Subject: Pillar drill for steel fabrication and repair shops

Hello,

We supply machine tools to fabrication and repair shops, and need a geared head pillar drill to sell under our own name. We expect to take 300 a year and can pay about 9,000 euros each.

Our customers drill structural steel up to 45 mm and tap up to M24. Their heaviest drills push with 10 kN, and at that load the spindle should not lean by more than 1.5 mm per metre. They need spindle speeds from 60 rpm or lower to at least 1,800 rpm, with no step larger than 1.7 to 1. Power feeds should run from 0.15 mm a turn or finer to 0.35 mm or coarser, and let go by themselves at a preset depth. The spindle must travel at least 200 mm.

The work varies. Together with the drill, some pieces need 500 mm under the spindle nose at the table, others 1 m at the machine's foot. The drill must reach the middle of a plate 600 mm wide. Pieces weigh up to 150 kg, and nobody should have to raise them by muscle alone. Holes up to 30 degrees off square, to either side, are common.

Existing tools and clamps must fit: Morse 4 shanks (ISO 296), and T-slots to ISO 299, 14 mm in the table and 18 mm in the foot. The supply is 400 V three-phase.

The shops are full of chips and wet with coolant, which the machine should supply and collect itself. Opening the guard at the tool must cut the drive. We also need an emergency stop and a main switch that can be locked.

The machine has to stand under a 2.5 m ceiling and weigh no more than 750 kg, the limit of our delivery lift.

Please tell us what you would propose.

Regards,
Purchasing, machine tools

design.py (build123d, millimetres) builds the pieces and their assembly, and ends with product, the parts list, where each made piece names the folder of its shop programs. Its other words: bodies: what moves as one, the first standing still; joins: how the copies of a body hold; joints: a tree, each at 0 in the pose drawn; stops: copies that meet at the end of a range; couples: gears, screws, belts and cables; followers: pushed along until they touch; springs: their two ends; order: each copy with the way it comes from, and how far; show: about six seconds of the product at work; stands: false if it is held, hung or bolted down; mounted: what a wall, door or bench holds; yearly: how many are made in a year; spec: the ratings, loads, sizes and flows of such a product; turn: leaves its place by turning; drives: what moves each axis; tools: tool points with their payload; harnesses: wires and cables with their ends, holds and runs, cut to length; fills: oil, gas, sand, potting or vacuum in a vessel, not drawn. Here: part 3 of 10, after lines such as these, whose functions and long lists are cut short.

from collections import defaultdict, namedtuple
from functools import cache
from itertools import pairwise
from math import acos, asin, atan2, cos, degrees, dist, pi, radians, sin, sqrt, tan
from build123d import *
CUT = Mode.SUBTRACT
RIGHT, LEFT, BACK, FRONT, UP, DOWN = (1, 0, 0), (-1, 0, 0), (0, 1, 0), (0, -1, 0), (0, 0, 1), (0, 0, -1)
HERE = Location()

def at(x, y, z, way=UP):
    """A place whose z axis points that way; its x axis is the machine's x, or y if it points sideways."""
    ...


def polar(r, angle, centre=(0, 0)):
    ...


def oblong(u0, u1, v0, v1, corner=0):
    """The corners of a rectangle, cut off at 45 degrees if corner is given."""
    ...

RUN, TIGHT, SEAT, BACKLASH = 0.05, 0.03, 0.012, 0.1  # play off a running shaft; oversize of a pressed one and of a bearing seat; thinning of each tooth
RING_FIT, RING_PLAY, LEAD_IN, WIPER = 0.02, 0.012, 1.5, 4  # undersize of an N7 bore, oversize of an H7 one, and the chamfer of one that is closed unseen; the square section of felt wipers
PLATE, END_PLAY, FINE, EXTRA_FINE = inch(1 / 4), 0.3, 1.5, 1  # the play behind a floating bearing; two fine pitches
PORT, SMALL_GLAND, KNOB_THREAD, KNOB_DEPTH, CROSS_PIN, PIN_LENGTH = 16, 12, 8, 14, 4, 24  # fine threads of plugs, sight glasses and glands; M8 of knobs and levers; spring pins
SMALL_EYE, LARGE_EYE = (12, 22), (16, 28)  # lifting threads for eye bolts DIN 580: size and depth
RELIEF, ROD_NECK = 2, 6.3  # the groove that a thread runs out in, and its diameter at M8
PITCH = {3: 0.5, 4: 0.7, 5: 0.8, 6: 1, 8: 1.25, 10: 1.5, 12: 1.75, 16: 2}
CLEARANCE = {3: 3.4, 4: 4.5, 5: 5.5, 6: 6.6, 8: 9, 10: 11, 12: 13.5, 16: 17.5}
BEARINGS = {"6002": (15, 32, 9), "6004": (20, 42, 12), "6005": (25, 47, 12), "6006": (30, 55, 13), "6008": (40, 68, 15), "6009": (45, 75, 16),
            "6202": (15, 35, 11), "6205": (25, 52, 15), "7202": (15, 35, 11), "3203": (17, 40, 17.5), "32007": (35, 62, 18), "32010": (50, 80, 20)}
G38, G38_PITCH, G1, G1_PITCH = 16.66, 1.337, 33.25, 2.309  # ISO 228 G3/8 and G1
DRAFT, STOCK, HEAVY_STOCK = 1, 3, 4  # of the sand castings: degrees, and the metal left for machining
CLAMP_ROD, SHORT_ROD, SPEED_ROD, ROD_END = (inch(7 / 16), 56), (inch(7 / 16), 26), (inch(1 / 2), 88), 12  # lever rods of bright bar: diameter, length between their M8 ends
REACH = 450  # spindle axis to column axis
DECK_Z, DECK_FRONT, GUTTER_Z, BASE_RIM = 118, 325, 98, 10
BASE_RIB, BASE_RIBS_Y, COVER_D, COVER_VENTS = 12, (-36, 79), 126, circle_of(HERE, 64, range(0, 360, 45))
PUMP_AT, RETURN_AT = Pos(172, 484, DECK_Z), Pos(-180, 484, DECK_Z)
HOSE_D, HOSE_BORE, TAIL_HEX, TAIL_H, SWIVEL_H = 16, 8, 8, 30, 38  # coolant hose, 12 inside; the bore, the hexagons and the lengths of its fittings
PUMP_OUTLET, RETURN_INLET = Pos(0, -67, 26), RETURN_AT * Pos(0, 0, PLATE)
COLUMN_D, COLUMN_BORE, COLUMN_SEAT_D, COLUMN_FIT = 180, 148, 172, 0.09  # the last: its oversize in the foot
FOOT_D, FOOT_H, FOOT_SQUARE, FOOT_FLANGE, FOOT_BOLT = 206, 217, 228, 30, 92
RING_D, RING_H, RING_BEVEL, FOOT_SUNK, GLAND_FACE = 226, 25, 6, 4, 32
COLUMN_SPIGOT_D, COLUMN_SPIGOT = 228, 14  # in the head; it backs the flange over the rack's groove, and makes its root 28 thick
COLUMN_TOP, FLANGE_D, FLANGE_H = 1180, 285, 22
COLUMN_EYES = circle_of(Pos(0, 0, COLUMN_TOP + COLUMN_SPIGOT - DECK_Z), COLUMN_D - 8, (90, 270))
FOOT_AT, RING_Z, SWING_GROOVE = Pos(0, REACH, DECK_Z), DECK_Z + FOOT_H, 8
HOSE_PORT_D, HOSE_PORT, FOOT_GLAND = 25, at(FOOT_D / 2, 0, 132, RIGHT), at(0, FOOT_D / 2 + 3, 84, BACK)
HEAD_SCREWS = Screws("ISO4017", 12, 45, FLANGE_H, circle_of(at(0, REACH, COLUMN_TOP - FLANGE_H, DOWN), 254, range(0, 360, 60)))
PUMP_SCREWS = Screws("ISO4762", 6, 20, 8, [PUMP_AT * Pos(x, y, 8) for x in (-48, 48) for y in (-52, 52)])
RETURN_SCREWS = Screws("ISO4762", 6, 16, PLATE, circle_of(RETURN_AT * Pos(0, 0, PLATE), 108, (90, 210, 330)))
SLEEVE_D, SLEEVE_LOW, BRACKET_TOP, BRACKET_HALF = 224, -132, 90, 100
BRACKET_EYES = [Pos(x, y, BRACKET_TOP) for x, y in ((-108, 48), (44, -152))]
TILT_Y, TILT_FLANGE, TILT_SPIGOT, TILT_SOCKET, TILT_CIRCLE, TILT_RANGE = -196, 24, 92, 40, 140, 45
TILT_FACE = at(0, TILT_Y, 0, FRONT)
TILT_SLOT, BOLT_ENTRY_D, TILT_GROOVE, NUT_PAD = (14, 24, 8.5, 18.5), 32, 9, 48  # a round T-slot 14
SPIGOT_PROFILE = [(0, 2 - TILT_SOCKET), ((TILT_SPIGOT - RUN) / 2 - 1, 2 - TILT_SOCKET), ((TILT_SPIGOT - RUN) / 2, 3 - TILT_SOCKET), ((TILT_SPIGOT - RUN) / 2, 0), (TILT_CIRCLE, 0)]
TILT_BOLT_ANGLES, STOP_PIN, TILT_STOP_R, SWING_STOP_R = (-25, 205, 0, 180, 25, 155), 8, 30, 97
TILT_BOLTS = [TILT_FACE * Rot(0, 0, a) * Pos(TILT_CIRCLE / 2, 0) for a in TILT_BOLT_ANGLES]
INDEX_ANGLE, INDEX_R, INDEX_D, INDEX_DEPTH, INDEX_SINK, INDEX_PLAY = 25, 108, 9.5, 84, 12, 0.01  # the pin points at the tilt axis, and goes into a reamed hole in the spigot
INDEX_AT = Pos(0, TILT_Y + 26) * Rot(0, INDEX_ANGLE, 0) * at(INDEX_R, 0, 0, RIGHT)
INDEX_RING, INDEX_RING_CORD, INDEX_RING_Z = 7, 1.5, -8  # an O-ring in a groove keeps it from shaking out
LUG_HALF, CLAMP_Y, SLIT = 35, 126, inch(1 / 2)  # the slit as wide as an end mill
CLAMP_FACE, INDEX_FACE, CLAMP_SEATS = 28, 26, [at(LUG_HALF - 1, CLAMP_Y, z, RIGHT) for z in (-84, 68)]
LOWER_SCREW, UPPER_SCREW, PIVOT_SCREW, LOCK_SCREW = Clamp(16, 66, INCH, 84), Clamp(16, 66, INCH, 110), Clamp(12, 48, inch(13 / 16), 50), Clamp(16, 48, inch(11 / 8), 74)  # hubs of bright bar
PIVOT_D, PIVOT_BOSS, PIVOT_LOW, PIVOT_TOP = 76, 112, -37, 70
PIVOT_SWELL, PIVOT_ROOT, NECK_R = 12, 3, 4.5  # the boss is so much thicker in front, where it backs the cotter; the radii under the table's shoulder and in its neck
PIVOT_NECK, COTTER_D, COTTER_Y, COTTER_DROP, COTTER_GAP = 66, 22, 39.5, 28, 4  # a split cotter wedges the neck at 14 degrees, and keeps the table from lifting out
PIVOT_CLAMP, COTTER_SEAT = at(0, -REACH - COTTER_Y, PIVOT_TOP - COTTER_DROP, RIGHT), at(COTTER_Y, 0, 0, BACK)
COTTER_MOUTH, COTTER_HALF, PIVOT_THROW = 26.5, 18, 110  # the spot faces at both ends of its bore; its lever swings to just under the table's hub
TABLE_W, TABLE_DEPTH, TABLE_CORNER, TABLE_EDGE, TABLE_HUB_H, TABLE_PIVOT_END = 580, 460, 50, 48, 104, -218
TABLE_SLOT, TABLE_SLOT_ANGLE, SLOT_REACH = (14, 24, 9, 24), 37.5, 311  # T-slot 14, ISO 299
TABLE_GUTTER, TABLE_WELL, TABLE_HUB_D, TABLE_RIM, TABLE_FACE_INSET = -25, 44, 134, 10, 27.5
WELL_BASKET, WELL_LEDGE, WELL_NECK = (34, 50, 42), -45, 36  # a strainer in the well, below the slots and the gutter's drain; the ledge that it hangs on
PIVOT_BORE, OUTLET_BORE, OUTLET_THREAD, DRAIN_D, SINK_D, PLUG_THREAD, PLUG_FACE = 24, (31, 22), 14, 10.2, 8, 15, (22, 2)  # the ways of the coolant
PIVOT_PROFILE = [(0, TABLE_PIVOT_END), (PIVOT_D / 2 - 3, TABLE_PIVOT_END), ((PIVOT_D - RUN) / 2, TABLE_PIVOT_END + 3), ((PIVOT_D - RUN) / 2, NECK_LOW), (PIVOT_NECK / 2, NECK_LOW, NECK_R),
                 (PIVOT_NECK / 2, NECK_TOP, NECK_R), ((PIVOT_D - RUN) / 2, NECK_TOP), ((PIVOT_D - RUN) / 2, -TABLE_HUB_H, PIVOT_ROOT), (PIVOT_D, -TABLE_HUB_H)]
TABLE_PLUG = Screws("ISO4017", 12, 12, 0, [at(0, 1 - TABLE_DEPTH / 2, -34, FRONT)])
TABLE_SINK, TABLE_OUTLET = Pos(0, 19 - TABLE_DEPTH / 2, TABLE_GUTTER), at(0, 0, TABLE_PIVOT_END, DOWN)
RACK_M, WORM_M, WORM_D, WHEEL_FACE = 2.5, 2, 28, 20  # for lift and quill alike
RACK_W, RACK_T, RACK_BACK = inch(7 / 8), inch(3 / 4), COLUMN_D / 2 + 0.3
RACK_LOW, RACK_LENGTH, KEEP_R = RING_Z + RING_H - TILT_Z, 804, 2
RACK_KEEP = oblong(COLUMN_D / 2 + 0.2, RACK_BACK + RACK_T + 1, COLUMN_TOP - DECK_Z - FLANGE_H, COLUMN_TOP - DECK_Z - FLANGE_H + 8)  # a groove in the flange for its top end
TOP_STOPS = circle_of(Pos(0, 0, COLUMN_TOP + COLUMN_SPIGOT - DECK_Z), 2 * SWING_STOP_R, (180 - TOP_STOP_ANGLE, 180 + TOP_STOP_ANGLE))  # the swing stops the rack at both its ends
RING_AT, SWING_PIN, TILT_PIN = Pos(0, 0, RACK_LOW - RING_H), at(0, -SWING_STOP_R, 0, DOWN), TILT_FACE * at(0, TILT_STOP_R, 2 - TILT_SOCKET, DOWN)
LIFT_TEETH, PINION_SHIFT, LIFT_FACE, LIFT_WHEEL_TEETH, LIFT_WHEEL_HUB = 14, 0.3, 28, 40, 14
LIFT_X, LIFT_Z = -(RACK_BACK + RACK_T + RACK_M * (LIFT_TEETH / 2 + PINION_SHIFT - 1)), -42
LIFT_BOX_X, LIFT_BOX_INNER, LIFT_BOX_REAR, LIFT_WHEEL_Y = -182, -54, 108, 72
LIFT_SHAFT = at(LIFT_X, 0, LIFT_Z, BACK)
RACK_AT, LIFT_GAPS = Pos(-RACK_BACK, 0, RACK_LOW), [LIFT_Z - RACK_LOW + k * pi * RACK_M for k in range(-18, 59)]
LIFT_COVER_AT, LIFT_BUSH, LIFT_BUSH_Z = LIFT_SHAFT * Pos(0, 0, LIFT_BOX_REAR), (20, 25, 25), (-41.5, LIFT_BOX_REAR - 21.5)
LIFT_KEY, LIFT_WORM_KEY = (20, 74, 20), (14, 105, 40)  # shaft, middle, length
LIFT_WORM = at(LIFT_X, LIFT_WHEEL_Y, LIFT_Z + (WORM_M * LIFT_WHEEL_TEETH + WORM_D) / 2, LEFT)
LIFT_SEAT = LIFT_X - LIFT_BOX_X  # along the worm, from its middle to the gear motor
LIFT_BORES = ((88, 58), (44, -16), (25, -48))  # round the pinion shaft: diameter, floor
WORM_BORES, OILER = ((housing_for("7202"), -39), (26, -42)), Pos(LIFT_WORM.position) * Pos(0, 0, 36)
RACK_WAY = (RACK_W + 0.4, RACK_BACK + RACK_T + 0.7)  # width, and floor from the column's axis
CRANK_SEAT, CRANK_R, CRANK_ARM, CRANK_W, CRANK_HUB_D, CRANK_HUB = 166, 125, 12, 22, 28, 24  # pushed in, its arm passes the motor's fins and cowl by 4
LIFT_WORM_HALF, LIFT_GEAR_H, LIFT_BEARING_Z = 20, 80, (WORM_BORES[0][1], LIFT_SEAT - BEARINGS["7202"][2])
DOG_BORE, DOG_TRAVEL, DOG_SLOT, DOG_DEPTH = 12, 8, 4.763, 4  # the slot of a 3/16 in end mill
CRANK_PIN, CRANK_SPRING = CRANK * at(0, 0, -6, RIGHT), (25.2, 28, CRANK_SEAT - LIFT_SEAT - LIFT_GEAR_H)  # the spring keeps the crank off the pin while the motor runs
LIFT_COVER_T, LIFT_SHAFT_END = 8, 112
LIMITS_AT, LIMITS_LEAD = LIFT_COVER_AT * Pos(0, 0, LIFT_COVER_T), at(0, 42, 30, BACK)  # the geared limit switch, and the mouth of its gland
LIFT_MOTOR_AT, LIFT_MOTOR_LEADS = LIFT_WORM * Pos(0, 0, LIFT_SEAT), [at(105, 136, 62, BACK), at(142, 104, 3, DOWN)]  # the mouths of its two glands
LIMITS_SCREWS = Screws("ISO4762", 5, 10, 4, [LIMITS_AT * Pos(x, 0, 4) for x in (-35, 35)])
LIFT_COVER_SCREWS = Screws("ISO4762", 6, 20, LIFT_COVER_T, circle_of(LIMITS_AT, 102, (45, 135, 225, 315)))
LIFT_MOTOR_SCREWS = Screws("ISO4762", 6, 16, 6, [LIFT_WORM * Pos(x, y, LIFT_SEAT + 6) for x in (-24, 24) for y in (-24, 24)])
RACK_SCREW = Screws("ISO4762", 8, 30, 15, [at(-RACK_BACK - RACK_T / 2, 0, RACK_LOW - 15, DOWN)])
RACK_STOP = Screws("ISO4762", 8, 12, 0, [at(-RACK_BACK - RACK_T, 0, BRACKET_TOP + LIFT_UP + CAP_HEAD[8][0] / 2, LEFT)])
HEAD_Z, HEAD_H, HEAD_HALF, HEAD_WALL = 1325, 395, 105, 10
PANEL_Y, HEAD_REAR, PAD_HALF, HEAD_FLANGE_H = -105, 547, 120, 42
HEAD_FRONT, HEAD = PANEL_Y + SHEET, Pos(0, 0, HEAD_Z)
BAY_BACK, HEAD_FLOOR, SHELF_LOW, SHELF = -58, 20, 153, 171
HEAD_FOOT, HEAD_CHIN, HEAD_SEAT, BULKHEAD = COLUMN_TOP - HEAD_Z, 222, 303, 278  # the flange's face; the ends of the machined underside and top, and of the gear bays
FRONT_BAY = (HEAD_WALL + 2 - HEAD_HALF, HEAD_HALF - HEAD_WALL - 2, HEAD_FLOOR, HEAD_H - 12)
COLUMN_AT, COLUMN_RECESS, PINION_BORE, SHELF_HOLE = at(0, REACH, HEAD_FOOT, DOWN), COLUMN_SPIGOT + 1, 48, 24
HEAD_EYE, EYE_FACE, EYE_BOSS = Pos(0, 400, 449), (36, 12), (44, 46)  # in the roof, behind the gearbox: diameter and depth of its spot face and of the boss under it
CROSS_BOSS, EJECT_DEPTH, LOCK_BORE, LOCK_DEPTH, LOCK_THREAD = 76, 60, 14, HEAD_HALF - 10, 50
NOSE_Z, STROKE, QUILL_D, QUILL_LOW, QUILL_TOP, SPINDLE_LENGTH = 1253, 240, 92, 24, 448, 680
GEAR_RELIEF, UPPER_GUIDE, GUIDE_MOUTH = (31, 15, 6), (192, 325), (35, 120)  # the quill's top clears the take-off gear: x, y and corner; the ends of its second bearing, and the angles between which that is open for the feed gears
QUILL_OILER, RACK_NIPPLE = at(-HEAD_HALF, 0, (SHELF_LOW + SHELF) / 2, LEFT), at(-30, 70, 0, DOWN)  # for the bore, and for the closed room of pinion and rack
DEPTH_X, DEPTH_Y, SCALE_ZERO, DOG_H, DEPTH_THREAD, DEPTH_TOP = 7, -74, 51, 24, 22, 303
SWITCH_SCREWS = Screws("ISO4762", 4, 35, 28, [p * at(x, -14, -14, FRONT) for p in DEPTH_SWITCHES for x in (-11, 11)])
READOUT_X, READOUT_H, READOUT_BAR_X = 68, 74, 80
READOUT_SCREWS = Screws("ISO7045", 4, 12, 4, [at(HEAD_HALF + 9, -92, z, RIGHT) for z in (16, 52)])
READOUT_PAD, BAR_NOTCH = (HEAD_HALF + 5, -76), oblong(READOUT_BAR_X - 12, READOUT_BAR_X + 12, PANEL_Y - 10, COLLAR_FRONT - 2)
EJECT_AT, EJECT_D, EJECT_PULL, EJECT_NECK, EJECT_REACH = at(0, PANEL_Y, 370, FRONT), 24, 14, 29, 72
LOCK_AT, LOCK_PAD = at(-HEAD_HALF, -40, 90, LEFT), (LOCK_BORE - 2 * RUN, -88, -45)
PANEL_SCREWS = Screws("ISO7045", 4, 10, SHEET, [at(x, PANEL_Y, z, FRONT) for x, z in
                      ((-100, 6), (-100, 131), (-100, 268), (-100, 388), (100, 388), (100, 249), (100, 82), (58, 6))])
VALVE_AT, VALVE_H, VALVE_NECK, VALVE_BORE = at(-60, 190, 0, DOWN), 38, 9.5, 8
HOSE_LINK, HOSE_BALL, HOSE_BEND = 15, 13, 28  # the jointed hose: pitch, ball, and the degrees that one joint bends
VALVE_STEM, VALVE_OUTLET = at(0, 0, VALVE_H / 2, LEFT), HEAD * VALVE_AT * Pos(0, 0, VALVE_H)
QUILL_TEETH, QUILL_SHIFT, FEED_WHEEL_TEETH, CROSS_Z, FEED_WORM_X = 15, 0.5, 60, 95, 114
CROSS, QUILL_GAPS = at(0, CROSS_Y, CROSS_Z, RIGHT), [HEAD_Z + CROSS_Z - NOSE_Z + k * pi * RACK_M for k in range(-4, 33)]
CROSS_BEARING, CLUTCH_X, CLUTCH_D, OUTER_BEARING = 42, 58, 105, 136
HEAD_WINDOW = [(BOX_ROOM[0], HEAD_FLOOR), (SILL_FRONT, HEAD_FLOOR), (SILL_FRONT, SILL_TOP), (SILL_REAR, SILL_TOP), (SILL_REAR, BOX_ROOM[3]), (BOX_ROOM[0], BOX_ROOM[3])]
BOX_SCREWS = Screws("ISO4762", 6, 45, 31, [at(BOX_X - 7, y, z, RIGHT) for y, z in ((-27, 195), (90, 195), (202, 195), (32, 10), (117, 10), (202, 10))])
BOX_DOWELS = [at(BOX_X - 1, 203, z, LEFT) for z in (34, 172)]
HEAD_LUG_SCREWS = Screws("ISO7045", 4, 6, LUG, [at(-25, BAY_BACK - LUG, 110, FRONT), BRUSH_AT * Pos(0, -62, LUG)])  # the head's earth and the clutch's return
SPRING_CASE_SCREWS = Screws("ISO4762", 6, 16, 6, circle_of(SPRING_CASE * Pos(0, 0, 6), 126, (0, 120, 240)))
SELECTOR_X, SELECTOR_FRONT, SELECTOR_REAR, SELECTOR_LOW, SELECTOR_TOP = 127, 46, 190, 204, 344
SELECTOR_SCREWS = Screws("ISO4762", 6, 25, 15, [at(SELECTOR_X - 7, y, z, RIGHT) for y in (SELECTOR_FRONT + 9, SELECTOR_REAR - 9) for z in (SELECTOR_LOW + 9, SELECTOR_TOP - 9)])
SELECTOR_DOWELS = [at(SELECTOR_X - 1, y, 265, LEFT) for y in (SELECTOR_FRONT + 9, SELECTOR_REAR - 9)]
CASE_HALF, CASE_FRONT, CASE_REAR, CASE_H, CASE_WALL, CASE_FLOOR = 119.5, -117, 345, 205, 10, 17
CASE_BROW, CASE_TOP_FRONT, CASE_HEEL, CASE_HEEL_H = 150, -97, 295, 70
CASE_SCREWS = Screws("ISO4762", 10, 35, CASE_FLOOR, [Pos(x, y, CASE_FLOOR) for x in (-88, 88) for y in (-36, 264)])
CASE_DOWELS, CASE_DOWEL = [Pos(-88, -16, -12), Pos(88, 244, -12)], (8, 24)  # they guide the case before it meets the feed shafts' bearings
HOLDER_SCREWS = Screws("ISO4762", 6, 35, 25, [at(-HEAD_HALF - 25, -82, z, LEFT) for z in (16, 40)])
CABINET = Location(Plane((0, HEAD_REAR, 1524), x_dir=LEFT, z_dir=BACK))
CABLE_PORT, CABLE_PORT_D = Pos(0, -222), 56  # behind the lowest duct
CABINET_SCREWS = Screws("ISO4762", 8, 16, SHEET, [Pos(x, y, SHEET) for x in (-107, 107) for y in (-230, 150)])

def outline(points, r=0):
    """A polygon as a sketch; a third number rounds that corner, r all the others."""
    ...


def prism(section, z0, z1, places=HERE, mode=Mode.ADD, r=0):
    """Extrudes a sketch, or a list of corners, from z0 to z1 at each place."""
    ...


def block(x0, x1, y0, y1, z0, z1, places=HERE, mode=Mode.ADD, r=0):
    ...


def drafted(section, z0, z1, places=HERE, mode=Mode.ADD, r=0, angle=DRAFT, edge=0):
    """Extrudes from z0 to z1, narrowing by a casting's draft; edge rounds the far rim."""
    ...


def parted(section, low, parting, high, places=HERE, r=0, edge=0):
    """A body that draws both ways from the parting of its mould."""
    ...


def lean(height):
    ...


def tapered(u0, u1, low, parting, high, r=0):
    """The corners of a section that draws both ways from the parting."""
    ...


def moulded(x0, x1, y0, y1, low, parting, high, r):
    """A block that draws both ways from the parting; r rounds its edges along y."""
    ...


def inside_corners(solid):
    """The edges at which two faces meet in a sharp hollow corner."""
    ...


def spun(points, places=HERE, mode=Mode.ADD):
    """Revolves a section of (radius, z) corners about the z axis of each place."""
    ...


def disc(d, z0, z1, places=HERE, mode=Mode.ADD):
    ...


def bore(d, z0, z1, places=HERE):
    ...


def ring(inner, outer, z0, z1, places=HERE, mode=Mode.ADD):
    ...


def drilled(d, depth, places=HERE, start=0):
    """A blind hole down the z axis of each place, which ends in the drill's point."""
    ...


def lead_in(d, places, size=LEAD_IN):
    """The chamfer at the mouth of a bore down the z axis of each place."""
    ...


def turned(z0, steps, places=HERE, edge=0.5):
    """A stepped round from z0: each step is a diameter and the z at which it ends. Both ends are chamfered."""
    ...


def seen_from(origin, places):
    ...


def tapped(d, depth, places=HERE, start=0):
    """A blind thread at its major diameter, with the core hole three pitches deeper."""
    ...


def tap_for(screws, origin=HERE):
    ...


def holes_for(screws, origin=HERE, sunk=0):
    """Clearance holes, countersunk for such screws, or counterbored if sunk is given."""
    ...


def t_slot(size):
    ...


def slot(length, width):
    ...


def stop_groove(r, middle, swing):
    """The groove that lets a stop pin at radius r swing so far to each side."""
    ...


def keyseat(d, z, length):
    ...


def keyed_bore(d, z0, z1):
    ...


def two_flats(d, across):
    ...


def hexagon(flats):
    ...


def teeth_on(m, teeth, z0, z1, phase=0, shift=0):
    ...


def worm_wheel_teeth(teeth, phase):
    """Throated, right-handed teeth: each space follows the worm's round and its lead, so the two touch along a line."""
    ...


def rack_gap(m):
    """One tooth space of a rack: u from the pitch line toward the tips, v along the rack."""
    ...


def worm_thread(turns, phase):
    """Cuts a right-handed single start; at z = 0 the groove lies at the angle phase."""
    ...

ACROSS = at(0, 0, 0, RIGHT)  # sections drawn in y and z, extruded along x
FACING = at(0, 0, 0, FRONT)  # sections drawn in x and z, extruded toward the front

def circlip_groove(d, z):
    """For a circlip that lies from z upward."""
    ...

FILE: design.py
def make_column():
    top = COLUMN_TOP - DECK_Z
    with BuildPart() as part:
        turned(4, [(COLUMN_SEAT_D + COLUMN_FIT, FOOT_H), (COLUMN_D - RUN, top - FLANGE_H), (FLANGE_D, top), (COLUMN_SPIGOT_D - RUN, top + COLUMN_SPIGOT)], edge=2)
        chamfer(part.edges().filter_by(GeomType.CIRCLE).group_by(SortBy.RADIUS)[-1], 1)
        bore(COLUMN_BORE, 0, top + COLUMN_SPIGOT)
        spun([*RACK_KEEP[:2], *((*corner, KEEP_R) for corner in RACK_KEEP[2:])], mode=CUT)
        bore(STOP_PIN, -FLANGE_H - COLUMN_SPIGOT, 0, TOP_STOPS)
        bore(HOSE_PORT_D, -40, 0, [HOSE_PORT, FOOT_GLAND])
        holes_for(HEAD_SCREWS, FOOT_AT)
        tapped(*SMALL_EYE, COLUMN_EYES)
    return part.part


def make_rack_ring():
    with BuildPart() as part:
        spun([(COLUMN_D / 2 + 0.1, 0), (RING_D / 2 - 1, 0), (RING_D / 2, 1), (RING_D / 2, RING_H - RING_BEVEL), (RING_D / 2 - RING_BEVEL, RING_H), (COLUMN_D / 2 + 0.1, RING_H)])
        holes_for(RACK_SCREW, RING_AT, sunk=10)
        drilled(STOP_PIN, 14, SWING_PIN)
    return part.part


def make_lift_rack():
    with BuildPart() as part:
        block(-RACK_T, 0, -RACK_W / 2, RACK_W / 2, 0, RACK_LENGTH)
        prism(rack_gap(RACK_M), -RACK_W, RACK_W, [Pos(RACK_M - RACK_T, 0, z) * Rot(0, 0, 180) * FACING for z in LIFT_GAPS], CUT)
        tap_for(RACK_SCREW, RACK_AT)
        bore(8, -RACK_T, 0, seen_from(RACK_AT, RACK_STOP.places))
    return part.part


def make_tank_cover():
    with BuildPart() as part:
        ring(G38, COVER_D, 0, PLATE)
        bore(6.5, 0, PLATE, COVER_VENTS)
        holes_for(RETURN_SCREWS, RETURN_AT)
    return part.part


def make_coolant_pump():
    with BuildPart() as part:
        block(-56, 56, -82, 62, 0, 8, r=10)
        turned(-100, [(76, -72), (44, 0), (70, 30), (92, 124)], edge=2)
        block(44, 53, -2, 2, 34, 120, [Rot(0, 0, a) for a in range(0, 360, 18)])
        spun([(0, 118), (54, 118), (54, 146, 10), (0, 146)])
        block(-28, 28, 44, 78, 55, 112, r=5)  # terminal box
        disc(18, -80, 0, Pos(0, -32))
        prism(hexagon(25), -18, 0, PUMP_OUTLET)
        bore(G38, -16, 0, PUMP_OUTLET)
        holes_for(PUMP_SCREWS, PUMP_AT)
    return part.part


def make_coolant_valve():
    with BuildPart() as part:
        turned(-VALVE_NECK, [(G38, 0), (22, VALVE_H)])
        prism(hexagon(24), 0, TAIL_HEX, [HERE, Pos(0, 0, VALVE_H - TAIL_HEX)])
        disc(11, 0, 17.8, VALVE_STEM)
        bore(VALVE_BORE, -VALVE_NECK, VALVE_H)
        bore(G38, VALVE_H - 10.5, VALVE_H)
        bore(13.1, -6.05, 6.05, VALVE_STEM)
        bore(7.1, 0, 18, VALVE_STEM)
    return part.part


def make_valve_plug():
    with BuildPart() as part:
        turned(-6, [(13, 6), (7, 19)])
        prism(slot(34, 8), 18, 30)
        bore(VALVE_BORE, -7, 7, FACING)
    return part.part


def hose_links():
    """The ball joints of the coolant hose, each bent by its angle; the last place is the nozzle's."""
    places = [Pos(0, 0, HOSE_BALL)]
    for bend in (0, 28, 28, 28, 0, -22, -26, -26, -20):
        places[-1] *= Rot(-bend, 0, 0)
        places.append(places[-1] * Pos(0, 0, HOSE_LINK))
    return places


def make_hose_root():
    with BuildPart() as part:
        turned(-10, [(G38, 0), (8, 10)])
        prism(hexagon(19), 0, 6)
        with Locations(hose_links()[0]):
            Sphere(HOSE_BALL / 2)
        bore(5, -10, 2 * HOSE_BALL)
    return part.part


def make_jointed_hose():
    socket, *links, _ = hose_links()
    neck = [(8, 3), (4.5, HOSE_LINK - 4), (4.5, HOSE_LINK), (0, HOSE_LINK)]
    with BuildPart() as part:
        spun([(0, -2.5), (8, -2.5), *neck], socket)
        spun([(0, -7), (8, -7, 6), *neck], links)
        with Locations(socket):
            Sphere((HOSE_BALL - TIGHT) / 2, mode=CUT)
        bore(5, -1, HOSE_LINK + 1, hose_links()[:-1])
    return part.part


def make_coolant_nozzle():
    with BuildPart() as part:
        spun([(4.5, -4), (7.5, -4, 2), (7.5, 6), (3, 26), (2, 26), (2, 0), (4.5, 0)])
    return part.part


# ================================================================ bracket, lift and table
def bracket_pattern():
    """Moulded upright, and parted through the pinion shaft."""
    with BuildSketch() as plan:
        Circle(SLEEVE_D / 2 + 1)
        add(outline(oblong(-LUG_HALF - 2, LUG_HALF + 2, 0, CLAMP_Y + 25)))
        add(outline(oblong(-RACK_WAY[1] - 18, 0, -31, 70)))
        fillet(plan.vertices().filter_by(lambda corner: corner.X < LUG_HALF + 3), 10)
    with BuildPart() as part:
        parted(plan.sketch, SLEEVE_LOW + 6, LIFT_Z, BRACKET_TOP)
        moulded(LIFT_BOX_X - HEAVY_STOCK, LIFT_BOX_INNER - 2, 34, LIFT_BOX_REAR + HEAVY_STOCK, LIFT_Z - 58, LIFT_Z, OILER.position.Z, 10)  # lift gear housing
        spun([(0, -47), (34, -46, 5), (34, 40), (0, 40)], LIFT_SHAFT)
        moulded(-BRACKET_HALF - 1, BRACKET_HALF + 1, TILT_Y - 2 * STOCK, -30, -BRACKET_TOP, LIFT_Z, BRACKET_TOP, 10)
        spun([(0, SLEEVE_LOW - STOCK), (SLEEVE_D / 2 - 5, SLEEVE_LOW - STOCK), (SLEEVE_D / 2 - 1, SLEEVE_LOW + 6), (0, SLEEVE_LOW + 6)])
    return part.part


def bracket_core():
    with BuildPart() as part:
        prism([(-86, -162), (-58, -162), (-58, -140), (58, -140), (58, -162), (86, -162), (86, -74), (40, -112), (-40, -112), (-86, -74)], -BRACKET_TOP, BRACKET_TOP - 16, r=10)
        fillet(part.edges().group_by(Axis.Z)[-1], 6)
    return part.part


def make_table_bracket():
    with BuildPart() as part:
        add(bracket_pattern())
        add(bracket_core(), mode=CUT)
        block(LIFT_BOX_X, SLEEVE_D, TILT_Y, SLEEVE_D, SLEEVE_LOW, BRACKET_TOP, mode=Mode.INTERSECT)
        block(LIFT_BOX_X, LIFT_BOX_INNER, LIFT_BOX_REAR, SLEEVE_D, SLEEVE_LOW, BRACKET_TOP, mode=CUT)
        bore(COLUMN_D, SLEEVE_LOW, BRACKET_TOP)
        bore(COLUMN_D + 2 * WIPER, BRACKET_TOP - WIPER, BRACKET_TOP)
        block(-SLIT / 2, SLIT / 2, 0, SLEEVE_D, SLEEVE_LOW, BRACKET_TOP, mode=CUT)
        block(-RACK_WAY[1], 0, -RACK_WAY[0] / 2, RACK_WAY[0] / 2, SLEEVE_LOW, BRACKET_TOP, mode=CUT)
        bore(CLAMP_FACE, 0, 20, CLAMP_SEATS)
        bore(CLEARANCE[LOWER_SCREW.d], -LUG_HALF, 0, CLAMP_SEATS)
        bore(LOWER_SCREW.d, -2 * LUG_HALF - 2, -LUG_HALF, CLAMP_SEATS)
        bore(TILT_SPIGOT, -TILT_SOCKET, 0, TILT_FACE)
        spun([(TILT_CIRCLE / 2 + u, v) for u, v in t_slot(TILT_SLOT)], TILT_FACE, CUT)
        bore(BOLT_ENTRY_D, -TILT_SLOT[3], 0, TILT_FACE * Pos(0, TILT_CIRCLE / 2))
        prism(stop_groove(TILT_STOP_R, 90, TILT_RANGE), -TILT_SOCKET - TILT_GROOVE, -TILT_SOCKET, TILT_FACE, CUT)
        bore(INDEX_D, -INDEX_DEPTH, 0, INDEX_AT)
        bore(INDEX_FACE, 0, INDEX_SINK, INDEX_AT)
        for d, floor in LIFT_BORES:
            bore(d, floor, LIFT_BOX_REAR, LIFT_SHAFT)
        for d, floor in WORM_BORES:
            bore(d, floor, LIFT_SEAT, LIFT_WORM)
        bore(6, -36, 0, OILER)
        tapped(*SMALL_EYE, BRACKET_EYES)
        tap_for(LIFT_COVER_SCREWS)
        tap_for(LIFT_MOTOR_SCREWS)
    return part.part


def make_column_wiper(start, arc):
    with BuildPart() as part:
        section = Plane.XZ * outline(oblong((COLUMN_D - RUN) / 2, COLUMN_D / 2 + WIPER, -WIPER, 0))
        revolve(Rot(0, 0, start) * section, Axis.Z, arc)
    return part.part


def make_lift_pinion():
    with BuildPart() as part:
        turned(-44, [(LIFT_BUSH[0] - RUN, LIFT_BORES[1][1] + 0.2), (28, LIFT_WHEEL_Y - WHEEL_FACE / 2),
                     (LIFT_KEY[0] + TIGHT, LIFT_WHEEL_Y + LIFT_WHEEL_HUB), (LIFT_BUSH[0] - RUN, LIFT_SHAFT_END)])
        teeth_on(RACK_M, LIFT_TEETH, -LIFT_FACE / 2, LIFT_FACE / 2, shift=PINION_SHIFT)
        keyseat(*LIFT_KEY)
        dog_slot(at(0, 0, LIFT_SHAFT_END, DOWN))  # drives the limit switch
    return part.part


def make_lift_wheel():
    with BuildPart() as part:
        worm_wheel_teeth(LIFT_WHEEL_TEETH, 90)
        disc(40, WHEEL_FACE / 2, LIFT_WHEEL_HUB)
        keyed_bore(LIFT_KEY[0], -WHEEL_FACE / 2, LIFT_WHEEL_HUB)
    return part.part

def make_lift_cover():
    with BuildPart() as part:
        turned(-21.8, [(40, -6), (LIFT_BORES[0][0] - RUN, 0), (114, LIFT_COVER_T)])
        bore(LIFT_BUSH[1], -22, LIFT_COVER_T)
        holes_for(LIFT_COVER_SCREWS, LIFT_COVER_AT)
        tap_for(LIMITS_SCREWS, LIFT_COVER_AT)
    return part.part


def make_lift_worm():
    end, (rear, front), (seat, _, width) = CRANK_SEAT + CRANK_HUB, LIFT_BEARING_Z, BEARINGS["7202"]
    with BuildPart() as part:
        turned(rear, [(seat + SEAT, rear + width), (seat + 5, -LIFT_WORM_HALF), (WORM_D + 2 * WORM_M, LIFT_WORM_HALF), (seat + 5, front), (seat + SEAT, LIFT_SEAT),
                      (seat - RUN, LIFT_SEAT + 17), (LIFT_WORM_KEY[0], CRANK_SEAT - DOG_TRAVEL - DOG_DEPTH), (DOG_BORE - RUN, end)])
        worm_thread(4, 90)
        keyseat(*LIFT_WORM_KEY)
        circlip_groove(LIFT_WORM_KEY[0], LIFT_SEAT + LIFT_GEAR_H)
        bore(CROSS_PIN, -10, 10, CRANK_PIN)
        tapped(END_SCREWS.d, 12, Pos(0, 0, end))
    return part.part


def make_lift_motor():
    """Worm gear motor, size 030 with a frame 63 motor, on an output flange. Its wheel drives the hollow shaft by a friction clutch, which slips at 7.3 kN on the rack if the clamps are left tight"""
    motor = at(0, 30, 49, RIGHT)
    with BuildPart() as part:
        block(-32, 32, -32, 32, 0, 6, r=6)
        disc(50, 6, 20)
        prism([(-17, -38), (17, -38), (17, -17), (42, -17), (42, 17), (17, 17), (17, 31), (55, 31), (55, 57), (-38, 57),
               (-38, 31), (-17, 31), (-17, 17), (-38, 17), (-38, -17), (-17, -17)], 20, 78, r=5)
        disc(54, 20, LIFT_GEAR_H)
        turned(32, [(50, 55), (90, 66), (108, 205), (120, 255)], motor, edge=4)
        block(52, 60, -1.5, 1.5, 75, 205, [motor * Rot(0, 0, a) for a in range(0, 360, 20)])
        block(50, 92, -34, 34, 85, 160, motor, r=6)
        for d, gland in zip((24, 15), LIFT_MOTOR_LEADS):
            disc(d, -14, 0, gland)
        bore(25.2, 0, LIFT_GEAR_H)
        holes_for(LIFT_MOTOR_SCREWS, LIFT_MOTOR_AT)
    return part.part


def make_lift_motor_output():
    with BuildPart() as part:
        disc(25, 17, LIFT_GEAR_H)
        keyed_bore(LIFT_WORM_KEY[0], 17, LIFT_GEAR_H)
    return part.part


def make_lift_limits():
    """Counts the turns of the pinion, and stops the motor by two cams: 5 above the ring, and 5 under the rack's stop"""
    with BuildPart() as part:
        block(-28, 28, -28, 28, 0, 44, r=6)
        block(-29, 29, -29, 29, 44, 60, r=7)
        prism(slot(86, 16), 0, LIMITS_SCREWS.grip, Rot(0, 0, 90))
        disc(15, -14, 0, LIMITS_LEAD)
        bore(8.1, 0, 24)
        bore(14.2, 7.9, 20.1)
        holes_for(LIMITS_SCREWS, LIMITS_AT)
    return part.part


def make_limits_shaft():
    end = LIFT_SHAFT_END - LIFT_BOX_REAR - LIFT_COVER_T + 0.5
    with BuildPart() as part:
        turned(end, [(8, 8), (14, 20), (8, 23)])
        prism(two_flats(7, DOG_SLOT - 0.1), end - DOG_DEPTH, end, Rot(0, 0, 90))
    return part.part


def dog_slot(place=HERE):
    """Takes the tang or the cross pin of a shaft."""
    block(-15, 15, -DOG_SLOT / 2, DOG_SLOT / 2, 0, DOG_DEPTH, place, CUT)


def make_lift_crank():
    with BuildPart() as part:
        disc(CRANK_HUB_D, 0, CRANK_HUB)
        prism(slot(CRANK_R + CRANK_W, CRANK_W), CRANK_ARM, CRANK_HUB, Pos(0, CRANK_R / 2))
        fillet(inside_corners(part.part).filter_by(Axis.Z), 10)
        bore(DOG_BORE, 0, CRANK_HUB)
        dog_slot()
        bore(KNOB_THREAD, CRANK_ARM, CRANK_HUB, Pos(0, CRANK_R))
    return part.part


def make_crank_handle():
    with BuildPart() as part:
        spun([(0, -11), (4, -11), (4, 0), (7, 0), (10, 62, 5), (0, 62)])
    return part.part


def lever_seat(clamp):
    return at(clamp.hub / 2 - 2, 0, clamp.reach, RIGHT)


def make_clamp_screw(clamp):
    """z = 0 is the hub's shoulder."""
    pitch = PITCH[clamp.d]
    with BuildPart() as part:
        turned(-clamp.shank, [(clamp.d, -2 * pitch), (clamp.d - 1.5 * pitch, 0), (clamp.hub, clamp.reach + 11)], edge=1.4)
        bore(KNOB_THREAD, -clamp.hub, 0, lever_seat(clamp))
        bore(12, 0, 3, lever_seat(clamp))
    return part.part


def make_lever_rod(d, length):
    with BuildPart() as part:
        turned(-ROD_END, [(KNOB_THREAD, -RELIEF), (ROD_NECK, 0), (d, length), (ROD_NECK, length + RELIEF), (KNOB_THREAD, length + ROD_END)], edge=0.9)
    return part.part


def support_pattern():
    """Moulded upright, and parted through the tilt axis."""
    nose, face = -REACH - PIVOT_SWELL, TILT_Y - TILT_FLANGE
    flank = [(PIVOT_BOSS / 2, PIVOT_LOW, 3), (PIVOT_BOSS / 2 + lean(PIVOT_LOW), 0, 0), (PIVOT_BOSS / 2 - 0.7, PIVOT_TOP + STOCK, 0)]
    boss = [(0, PIVOT_LOW), *flank, (0, PIVOT_TOP + STOCK)]
    with BuildPart() as part:
        moulded(-BRACKET_HALF - 0.5, BRACKET_HALF + 0.5, face - STOCK, TILT_Y + HEAVY_STOCK, -BRACKET_TOP, 0, BRACKET_TOP, 10)
        with BuildPart() as arm:
            prism(tapered(-42.5, 42.5, -BRACKET_TOP, 0, PIVOT_TOP - 6, 8), -TILT_Y, REACH, FACING)
            prism([(TILT_Y, -88), (TILT_Y, -BRACKET_TOP), (-REACH, -BRACKET_TOP), (-REACH, PIVOT_LOW + 22)], -50, 50, ACROSS, CUT)
            belly = arm.faces().filter_by(GeomType.PLANE).sort_by(Axis.Z)[0]
            fillet(belly.edges().sort_by(SortBy.LENGTH)[-2:], 8)
        spun(boss, Pos(0, -REACH))
        fillet(inside_corners(part.part), 4)
        prism([*flank, *((-x, z, r) for x, z, r in flank[::-1])], REACH, -nose, FACING)
        spun(boss, Pos(0, nose))
        moulded(-17, 17, nose - PIVOT_BOSS / 2 - 7, nose, -8, 0, 24, 4)
        fillet(inside_corners(part.part), 4)
        spun([(0, 0), (TILT_SPIGOT / 2 + 12, 0), (TILT_SPIGOT / 2 + STOCK, -9, 8), (TILT_SPIGOT / 2 + STOCK, -2 * TILT_SOCKET), (0, -2 * TILT_SOCKET)], TILT_FACE)
        prism(tapered(-2 * REACH, TILT_Y + TILT_SOCKET + 2, -BRACKET_HALF, 0, BRACKET_HALF), -REACH, REACH, ACROSS, Mode.INTERSECT)
    return part.part


def support_core():
    with BuildPart() as part:
        block(-26, 26, 72 - REACH, TILT_Y - TILT_FLANGE - 10, -BRACKET_TOP, PIVOT_TOP - 24, r=12)
        fillet(part.edges().group_by(Axis.Z)[-1], 8)
    return part.part


def make_table_support():
    face = TILT_Y - TILT_FLANGE
    with BuildPart() as part:
        add(support_pattern())
        add(support_core(), mode=CUT)
        spun([*SPIGOT_PROFILE, (SPIGOT_PROFILE[-1][0], -50), (0, -50)], TILT_FACE, CUT)
        for side in (-1, 1):
            block(side * NUT_PAD, side * 2 * BRACKET_HALF, face - 16, face, -BRACKET_TOP, BRACKET_TOP, mode=CUT)
        bore(PIVOT_D, PIVOT_LOW, PIVOT_TOP, Pos(0, -REACH))
        prism(slot(PIVOT_BOSS + PIVOT_SWELL + 2, PIVOT_BOSS + 2), PIVOT_TOP, PIVOT_TOP + STOCK, Pos(0, -REACH - PIVOT_SWELL / 2), CUT)
        lead_in(PIVOT_D, Pos(0, -REACH, PIVOT_TOP), PIVOT_ROOT)
        bore(COTTER_D, -COTTER_HALF, COTTER_HALF, PIVOT_CLAMP)
        for side in (-1, 1):
            bore(COTTER_MOUTH, side * COTTER_HALF, side * PIVOT_BOSS / 2, PIVOT_CLAMP)
        bore(CLEARANCE[12], 0, TILT_FLANGE, TILT_BOLTS)
        drilled(INDEX_D, INDEX_DEPTH, [Rot(0, tilt, 0) * INDEX_AT for tilt in (-30, 0, 30)])  # level, and 30 degrees to either side
        drilled(STOP_PIN, 14, TILT_PIN)
    return part.part


def make_cotter(low, high, hole):
    with BuildPart() as part:
        turned(low, [(COTTER_D - 2 * RUN, high)])
        bore(hole, low, high)
        bore(PIVOT_NECK + TIGHT, -COTTER_D, COTTER_D, COTTER_SEAT)
    return part.part


def make_t_bolt():
    with BuildPart() as part:
        block(-11, 11, -11, 11, -18, -10)
        turned(-11, [(12, 40)], edge=1)
    return part.part


def make_index_pin():
    with BuildPart() as part:
        turned(3 - INDEX_DEPTH, [(INDEX_D - INDEX_PLAY, 0), (ROD_NECK, RELIEF), (KNOB_THREAD, ROD_END)], edge=1)
        ring(INDEX_RING, INDEX_D, INDEX_RING_Z - 1, INDEX_RING_Z + 1, mode=CUT)
    return part.part


def make_index_knob():
    with BuildPart() as part:
        spun([(0, 0), (7, 0), (7, 6), (12, 6, 2), (12, 19, 4), (0, 19)])
        bore(KNOB_THREAD, 0, KNOB_DEPTH)
    return part.part


def table_outline(inset):
    return oblong(inset - TABLE_W / 2, TABLE_W / 2 - inset, inset - TABLE_DEPTH / 2, TABLE_DEPTH / 2 - inset, TABLE_CORNER - 0.6 * inset)


def table_pockets(inset, rib, slot_rib, hub):
    """The plan of the pockets between the ribs under the table"""
    with BuildSketch() as plan:
        add(outline(table_outline(inset)))
        for angle, width in ((0, rib), (90, rib), (TABLE_SLOT_ANGLE, slot_rib), (-TABLE_SLOT_ANGLE, slot_rib)):
            Rectangle(2 * TABLE_W, width, angle, mode=CUT)
        Circle(hub / 2, mode=CUT)
        fillet(plan.vertices(), 9)
    return plan.sketch


def table_pattern():
    """Moulded face down, and parted at the foot of its rim."""
    hub, pivot, shoulder = TABLE_HUB_D / 2, PIVOT_D / 2 + STOCK, -TABLE_HUB_H - STOCK
    with BuildPart() as part:
        drafted(table_outline(0), -TABLE_EDGE, -3, r=9, edge=2.5)
        drafted(table_outline(TABLE_RIM), -3, TABLE_GUTTER, mode=CUT, r=7, angle=2 * DRAFT)
        drafted(table_outline(TABLE_FACE_INSET), TABLE_GUTTER, HEAVY_STOCK, r=6)
        fillet(inside_corners(part.part), 4)
        spun([(0, -TABLE_EDGE), (TABLE_DEPTH / 2 - 26, -TABLE_EDGE), (hub + 1, -82, 6), (hub, shoulder), (pivot + 2.2, shoulder, 5),
              (pivot, TABLE_PIVOT_END - STOCK), (0, TABLE_PIVOT_END - STOCK)])
    return part.part


def table_rib_cores():
    with BuildPart() as part:
        drafted(table_pockets(13, 15, 15, 150), -90, -35, edge=4)
        drafted(table_pockets(40, 28, 48, 230), -35, -22, angle=2 * DRAFT, edge=4)
    return part.part


def table_core():
    with BuildPart() as part:
        spun([(0, HEAVY_STOCK), (TABLE_WELL / 2, HEAVY_STOCK), (TABLE_WELL / 2, WELL_LEDGE), (WELL_NECK / 2, WELL_LEDGE), (WELL_NECK / 2, WELL_LEDGE - 6),
              (TABLE_WELL / 2, WELL_LEDGE - 12), (TABLE_WELL / 2, 8 - TABLE_HUB_H), (PIVOT_BORE / 2, -6 - TABLE_HUB_H),
              (PIVOT_BORE / 2, TABLE_PIVOT_END - STOCK), (0, TABLE_PIVOT_END - STOCK)])
    return part.part


def make_table():
    plug = TABLE_PLUG.places[0]
    with BuildPart() as part:
        add(table_pattern())
        add([table_rib_cores(), table_core()], mode=CUT)
        bore(2 * TABLE_W, 0, HEAVY_STOCK)
        spun([*PIVOT_PROFILE, (PIVOT_D, 2 * TABLE_PIVOT_END), (0, 2 * TABLE_PIVOT_END)], mode=CUT)
        prism(t_slot(TABLE_SLOT), -SLOT_REACH, SLOT_REACH, [Rot(0, 0, 90 + a) * FACING for a in (-TABLE_SLOT_ANGLE, TABLE_SLOT_ANGLE)], CUT)
        bore(G1, -OUTLET_THREAD, 0, TABLE_OUTLET)
        drilled(*OUTLET_BORE, TABLE_OUTLET)
        bore(DRAIN_D, -TABLE_DEPTH / 2, 0, plug)  # drains the gutter into the well
        bore(TABLE_PLUG.d, -PLUG_THREAD, 0, plug)
        bore(PLUG_FACE[0], 0, PLUG_FACE[1], plug)
        bore(SINK_D, plug.position.Z - TABLE_GUTTER, 1, TABLE_SINK)
    return part.part


# ================================================================ head and quill
HEAD_DOWELS, DOWEL_DEPTH = [(8, [p * Pos(0, 0, HEAD_H + 12) for p in CASE_DOWELS]),
                            (6, [p * at(0, 0, p.position.X - HEAD_HALF, DOWN) for p in (*BOX_DOWELS, *SELECTOR_DOWELS)])], 15
HEAD_THREADS = [(HEAD_SCREWS, HEAD), (CASE_SCREWS, Pos(0, 0, -HEAD_H)), (CABINET_SCREWS, CABINET.inverse() * HEAD),
                *((screws, HERE) for screws in (PANEL_SCREWS, SWITCH_SCREWS, HEAD_LUG_SCREWS, BOX_SCREWS, SELECTOR_SCREWS, READOUT_SCREWS, SPRING_CASE_SCREWS, HOLDER_SCREWS))]


@cache
def head_pattern():
    """Moulded on its side, and parted through the spindle and the column."""
    flange, spare = HEAD_FOOT + HEAD_FLANGE_H, HEAVY_STOCK + 2
    front, rear, top = HEAD_FRONT - spare, HEAD_REAR + spare, HEAD_H + spare

    def pad(grow):
        back, low = HEAD_REAR + STOCK + grow / 10, flange - 4 - grow / 10
        return outline([(372 - grow, low), (back, low), (back, 372 + grow), (362 - grow, 372 + grow, 8), (324 - grow, 312 + grow / 2, 12),
                        (324 - grow, -8 - grow / 2, 12), (372 - grow, -50 - grow / 2, 12)])

    with BuildPart() as part:
        parted([(front, -spare), (HEAD_CHIN + 8, -spare, 12), (342, flange - 7), (rear, flange - 7), (rear, 424),
                (CASE_REAR + 2, HEAD_H + CASE_HEEL_H - 1, 6), (HEAD_SEAT - 2, top), (front, top)],
               -HEAD_HALF, 0, HEAD_HALF, ACROSS, r=5, edge=3)
        for side in (-1, 1):
            loft([at(side * x, 0, 0, RIGHT) * pad(grow) for x, grow in ((HEAD_HALF - 4, 9), (PAD_HALF, 0))], ruled=True)
        with BuildPart():
            spun([(0, HEAD_FOOT - spare), (FLANGE_D / 2, HEAD_FOOT - spare), (FLANGE_D / 2, flange - 3, 5), (90, flange + 4), (0, flange + 4)], Pos(0, REACH))
            prism([(x, z) for z, x, _ in tapered(HEAD_FOOT - spare, 0, -FLANGE_D, 0, FLANGE_D)], -2 * REACH, 0, FACING, Mode.INTERSECT)
        drafted(oblong(front + 2, READOUT_PAD[1], 2 - spare, READOUT_H + 4), HEAD_HALF - 4, READOUT_PAD[0] + STOCK, ACROSS, r=4)
    return part.part


def control_bay():
    with BuildPart() as part:
        prism(oblong(*FRONT_BAY), -BAY_BACK - 1, 10 - HEAD_FRONT, FACING, r=6)
        fillet(part.edges().group_by(Axis.Y)[-1], 4)
        prism(oblong(-30, 66, SCALE_ZERO - 10, 349), -BAY_BACK - 1, STOCK - BAY_BACK, FACING, CUT, r=6)  # pads for the depth dog and its switches
        prism(oblong(DEPTH_X + 10, 66, HEAD_FLOOR - 5, SCALE_ZERO), -BAY_BACK - 1, STOCK - BAY_BACK, FACING, CUT)
        block(-18, 18, -17, 30, 0, SCALE_ZERO - DOG_H / 2 + STOCK, Pos(DEPTH_X, DEPTH_Y), CUT, r=6)
        bore(36, -EJECT_DEPTH, -12, EJECT_AT)
    return part.part


def clutch_bay():
    inner = HEAD_HALF - HEAD_WALL
    with BuildSketch() as plan:
        add(outline(oblong(-inner, inner, BAY_BACK + 9, BULKHEAD)))
        with Locations((-2, 0)):
            Circle(QUILL_D / 2 + 11, mode=CUT)
        fillet(plan.vertices().filter_by(lambda corner: abs(corner.Y) > 1), 10)
    with BuildPart() as part:
        prism(plan.sketch, HEAD_FLOOR, SHELF_LOW)
        fillet(part.edges().filter_by(Plane.XY), 4)
        bore(CROSS_BOSS, -HEAD_HALF, CLUTCH_X - 3.5, CROSS)  # bosses for the cross shaft and the quill lock
        bore(32, -HEAD_HALF, 0, LOCK_AT)
        block(-11, 11, -11, 36, -CROSS_Z, 0, RACK_NIPPLE, CUT, r=8)  # a post for the grease duct
        prism(HEAD_WINDOW, 72, HEAD_HALF + HEAVY_STOCK, ACROSS, r=8)
        prism(oblong(FRONT_BAY[0], -60, HEAD_FLOOR, 56), 34, 5 - BAY_BACK, FACING, r=6)  # the way for the wires
    return part.part


def gear_bay():
    inner = HEAD_HALF - HEAD_WALL
    with BuildSketch() as guide:
        Circle(QUILL_D / 2 + HEAD_WALL)
        add(outline(oblong(-QUILL_D / 2, QUILL_D / 2, BAY_BACK, 0)))
        add(outline([(0, 0), *(polar(QUILL_D, a) for a in GUIDE_MOUTH)]), mode=CUT)
    with BuildPart() as part:
        block(-inner, inner, BAY_BACK + 9, BULKHEAD, SHELF, HEAD_H + 10, r=10)
        fillet(part.edges().group_by(Axis.Z)[0], 4)
        prism(guide.sketch, *UPPER_GUIDE, mode=CUT)
        for x, y0, y1 in ((-1, -70, -3), (1, -70, -23), (-1, 251, 300), (1, 231, 300)):  # lugs for the gear case's screws and dowels
            block(-25, 25, y0, y1, HEAD_H - 40, HEAD_H + 10, Pos(x * (inner + 5), 0), CUT, r=12)
        prism(oblong(SELECTOR_FRONT + 16, SELECTOR_REAR - 16, SELECTOR_LOW + 14, SELECTOR_TOP - 10), inner - 1, HEAD_HALF + HEAVY_STOCK, ACROSS, r=8)
    return part.part


def cable_bay():
    floor, inner = HEAD_FOOT + HEAD_FLANGE_H + 14, HEAD_HALF - HEAD_WALL
    with BuildPart() as part:
        for corners, half, r in (([(BULKHEAD + 12, -38), (346, floor), (HEAD_REAR - 12, floor), (HEAD_REAR - 12, 413), (354, 449), (BULKHEAD + 12, 362)], inner, 10),
                                 (oblong(345, HEAD_REAR - 24, 0, 325), PAD_HALF - HEAD_WALL, 20)):
            with BuildPart():
                prism(corners, -half, half, ACROSS, r=r)
                fillet(edges().filter_by(Plane.YZ), 5)
        bore(EYE_BOSS[0], -EYE_BOSS[1], 0, HEAD_EYE)
        disc(70, -BULKHEAD - 22, -BULKHEAD, [at(0, 0, z, FRONT) for z in (70, 320)])
        disc(COLUMN_BORE, HEAD_FOOT - floor - 1, 15, COLUMN_AT)
        disc(CABLE_PORT_D, -13, 10, seen_from(HEAD, CABINET * CABLE_PORT))
    return part.part
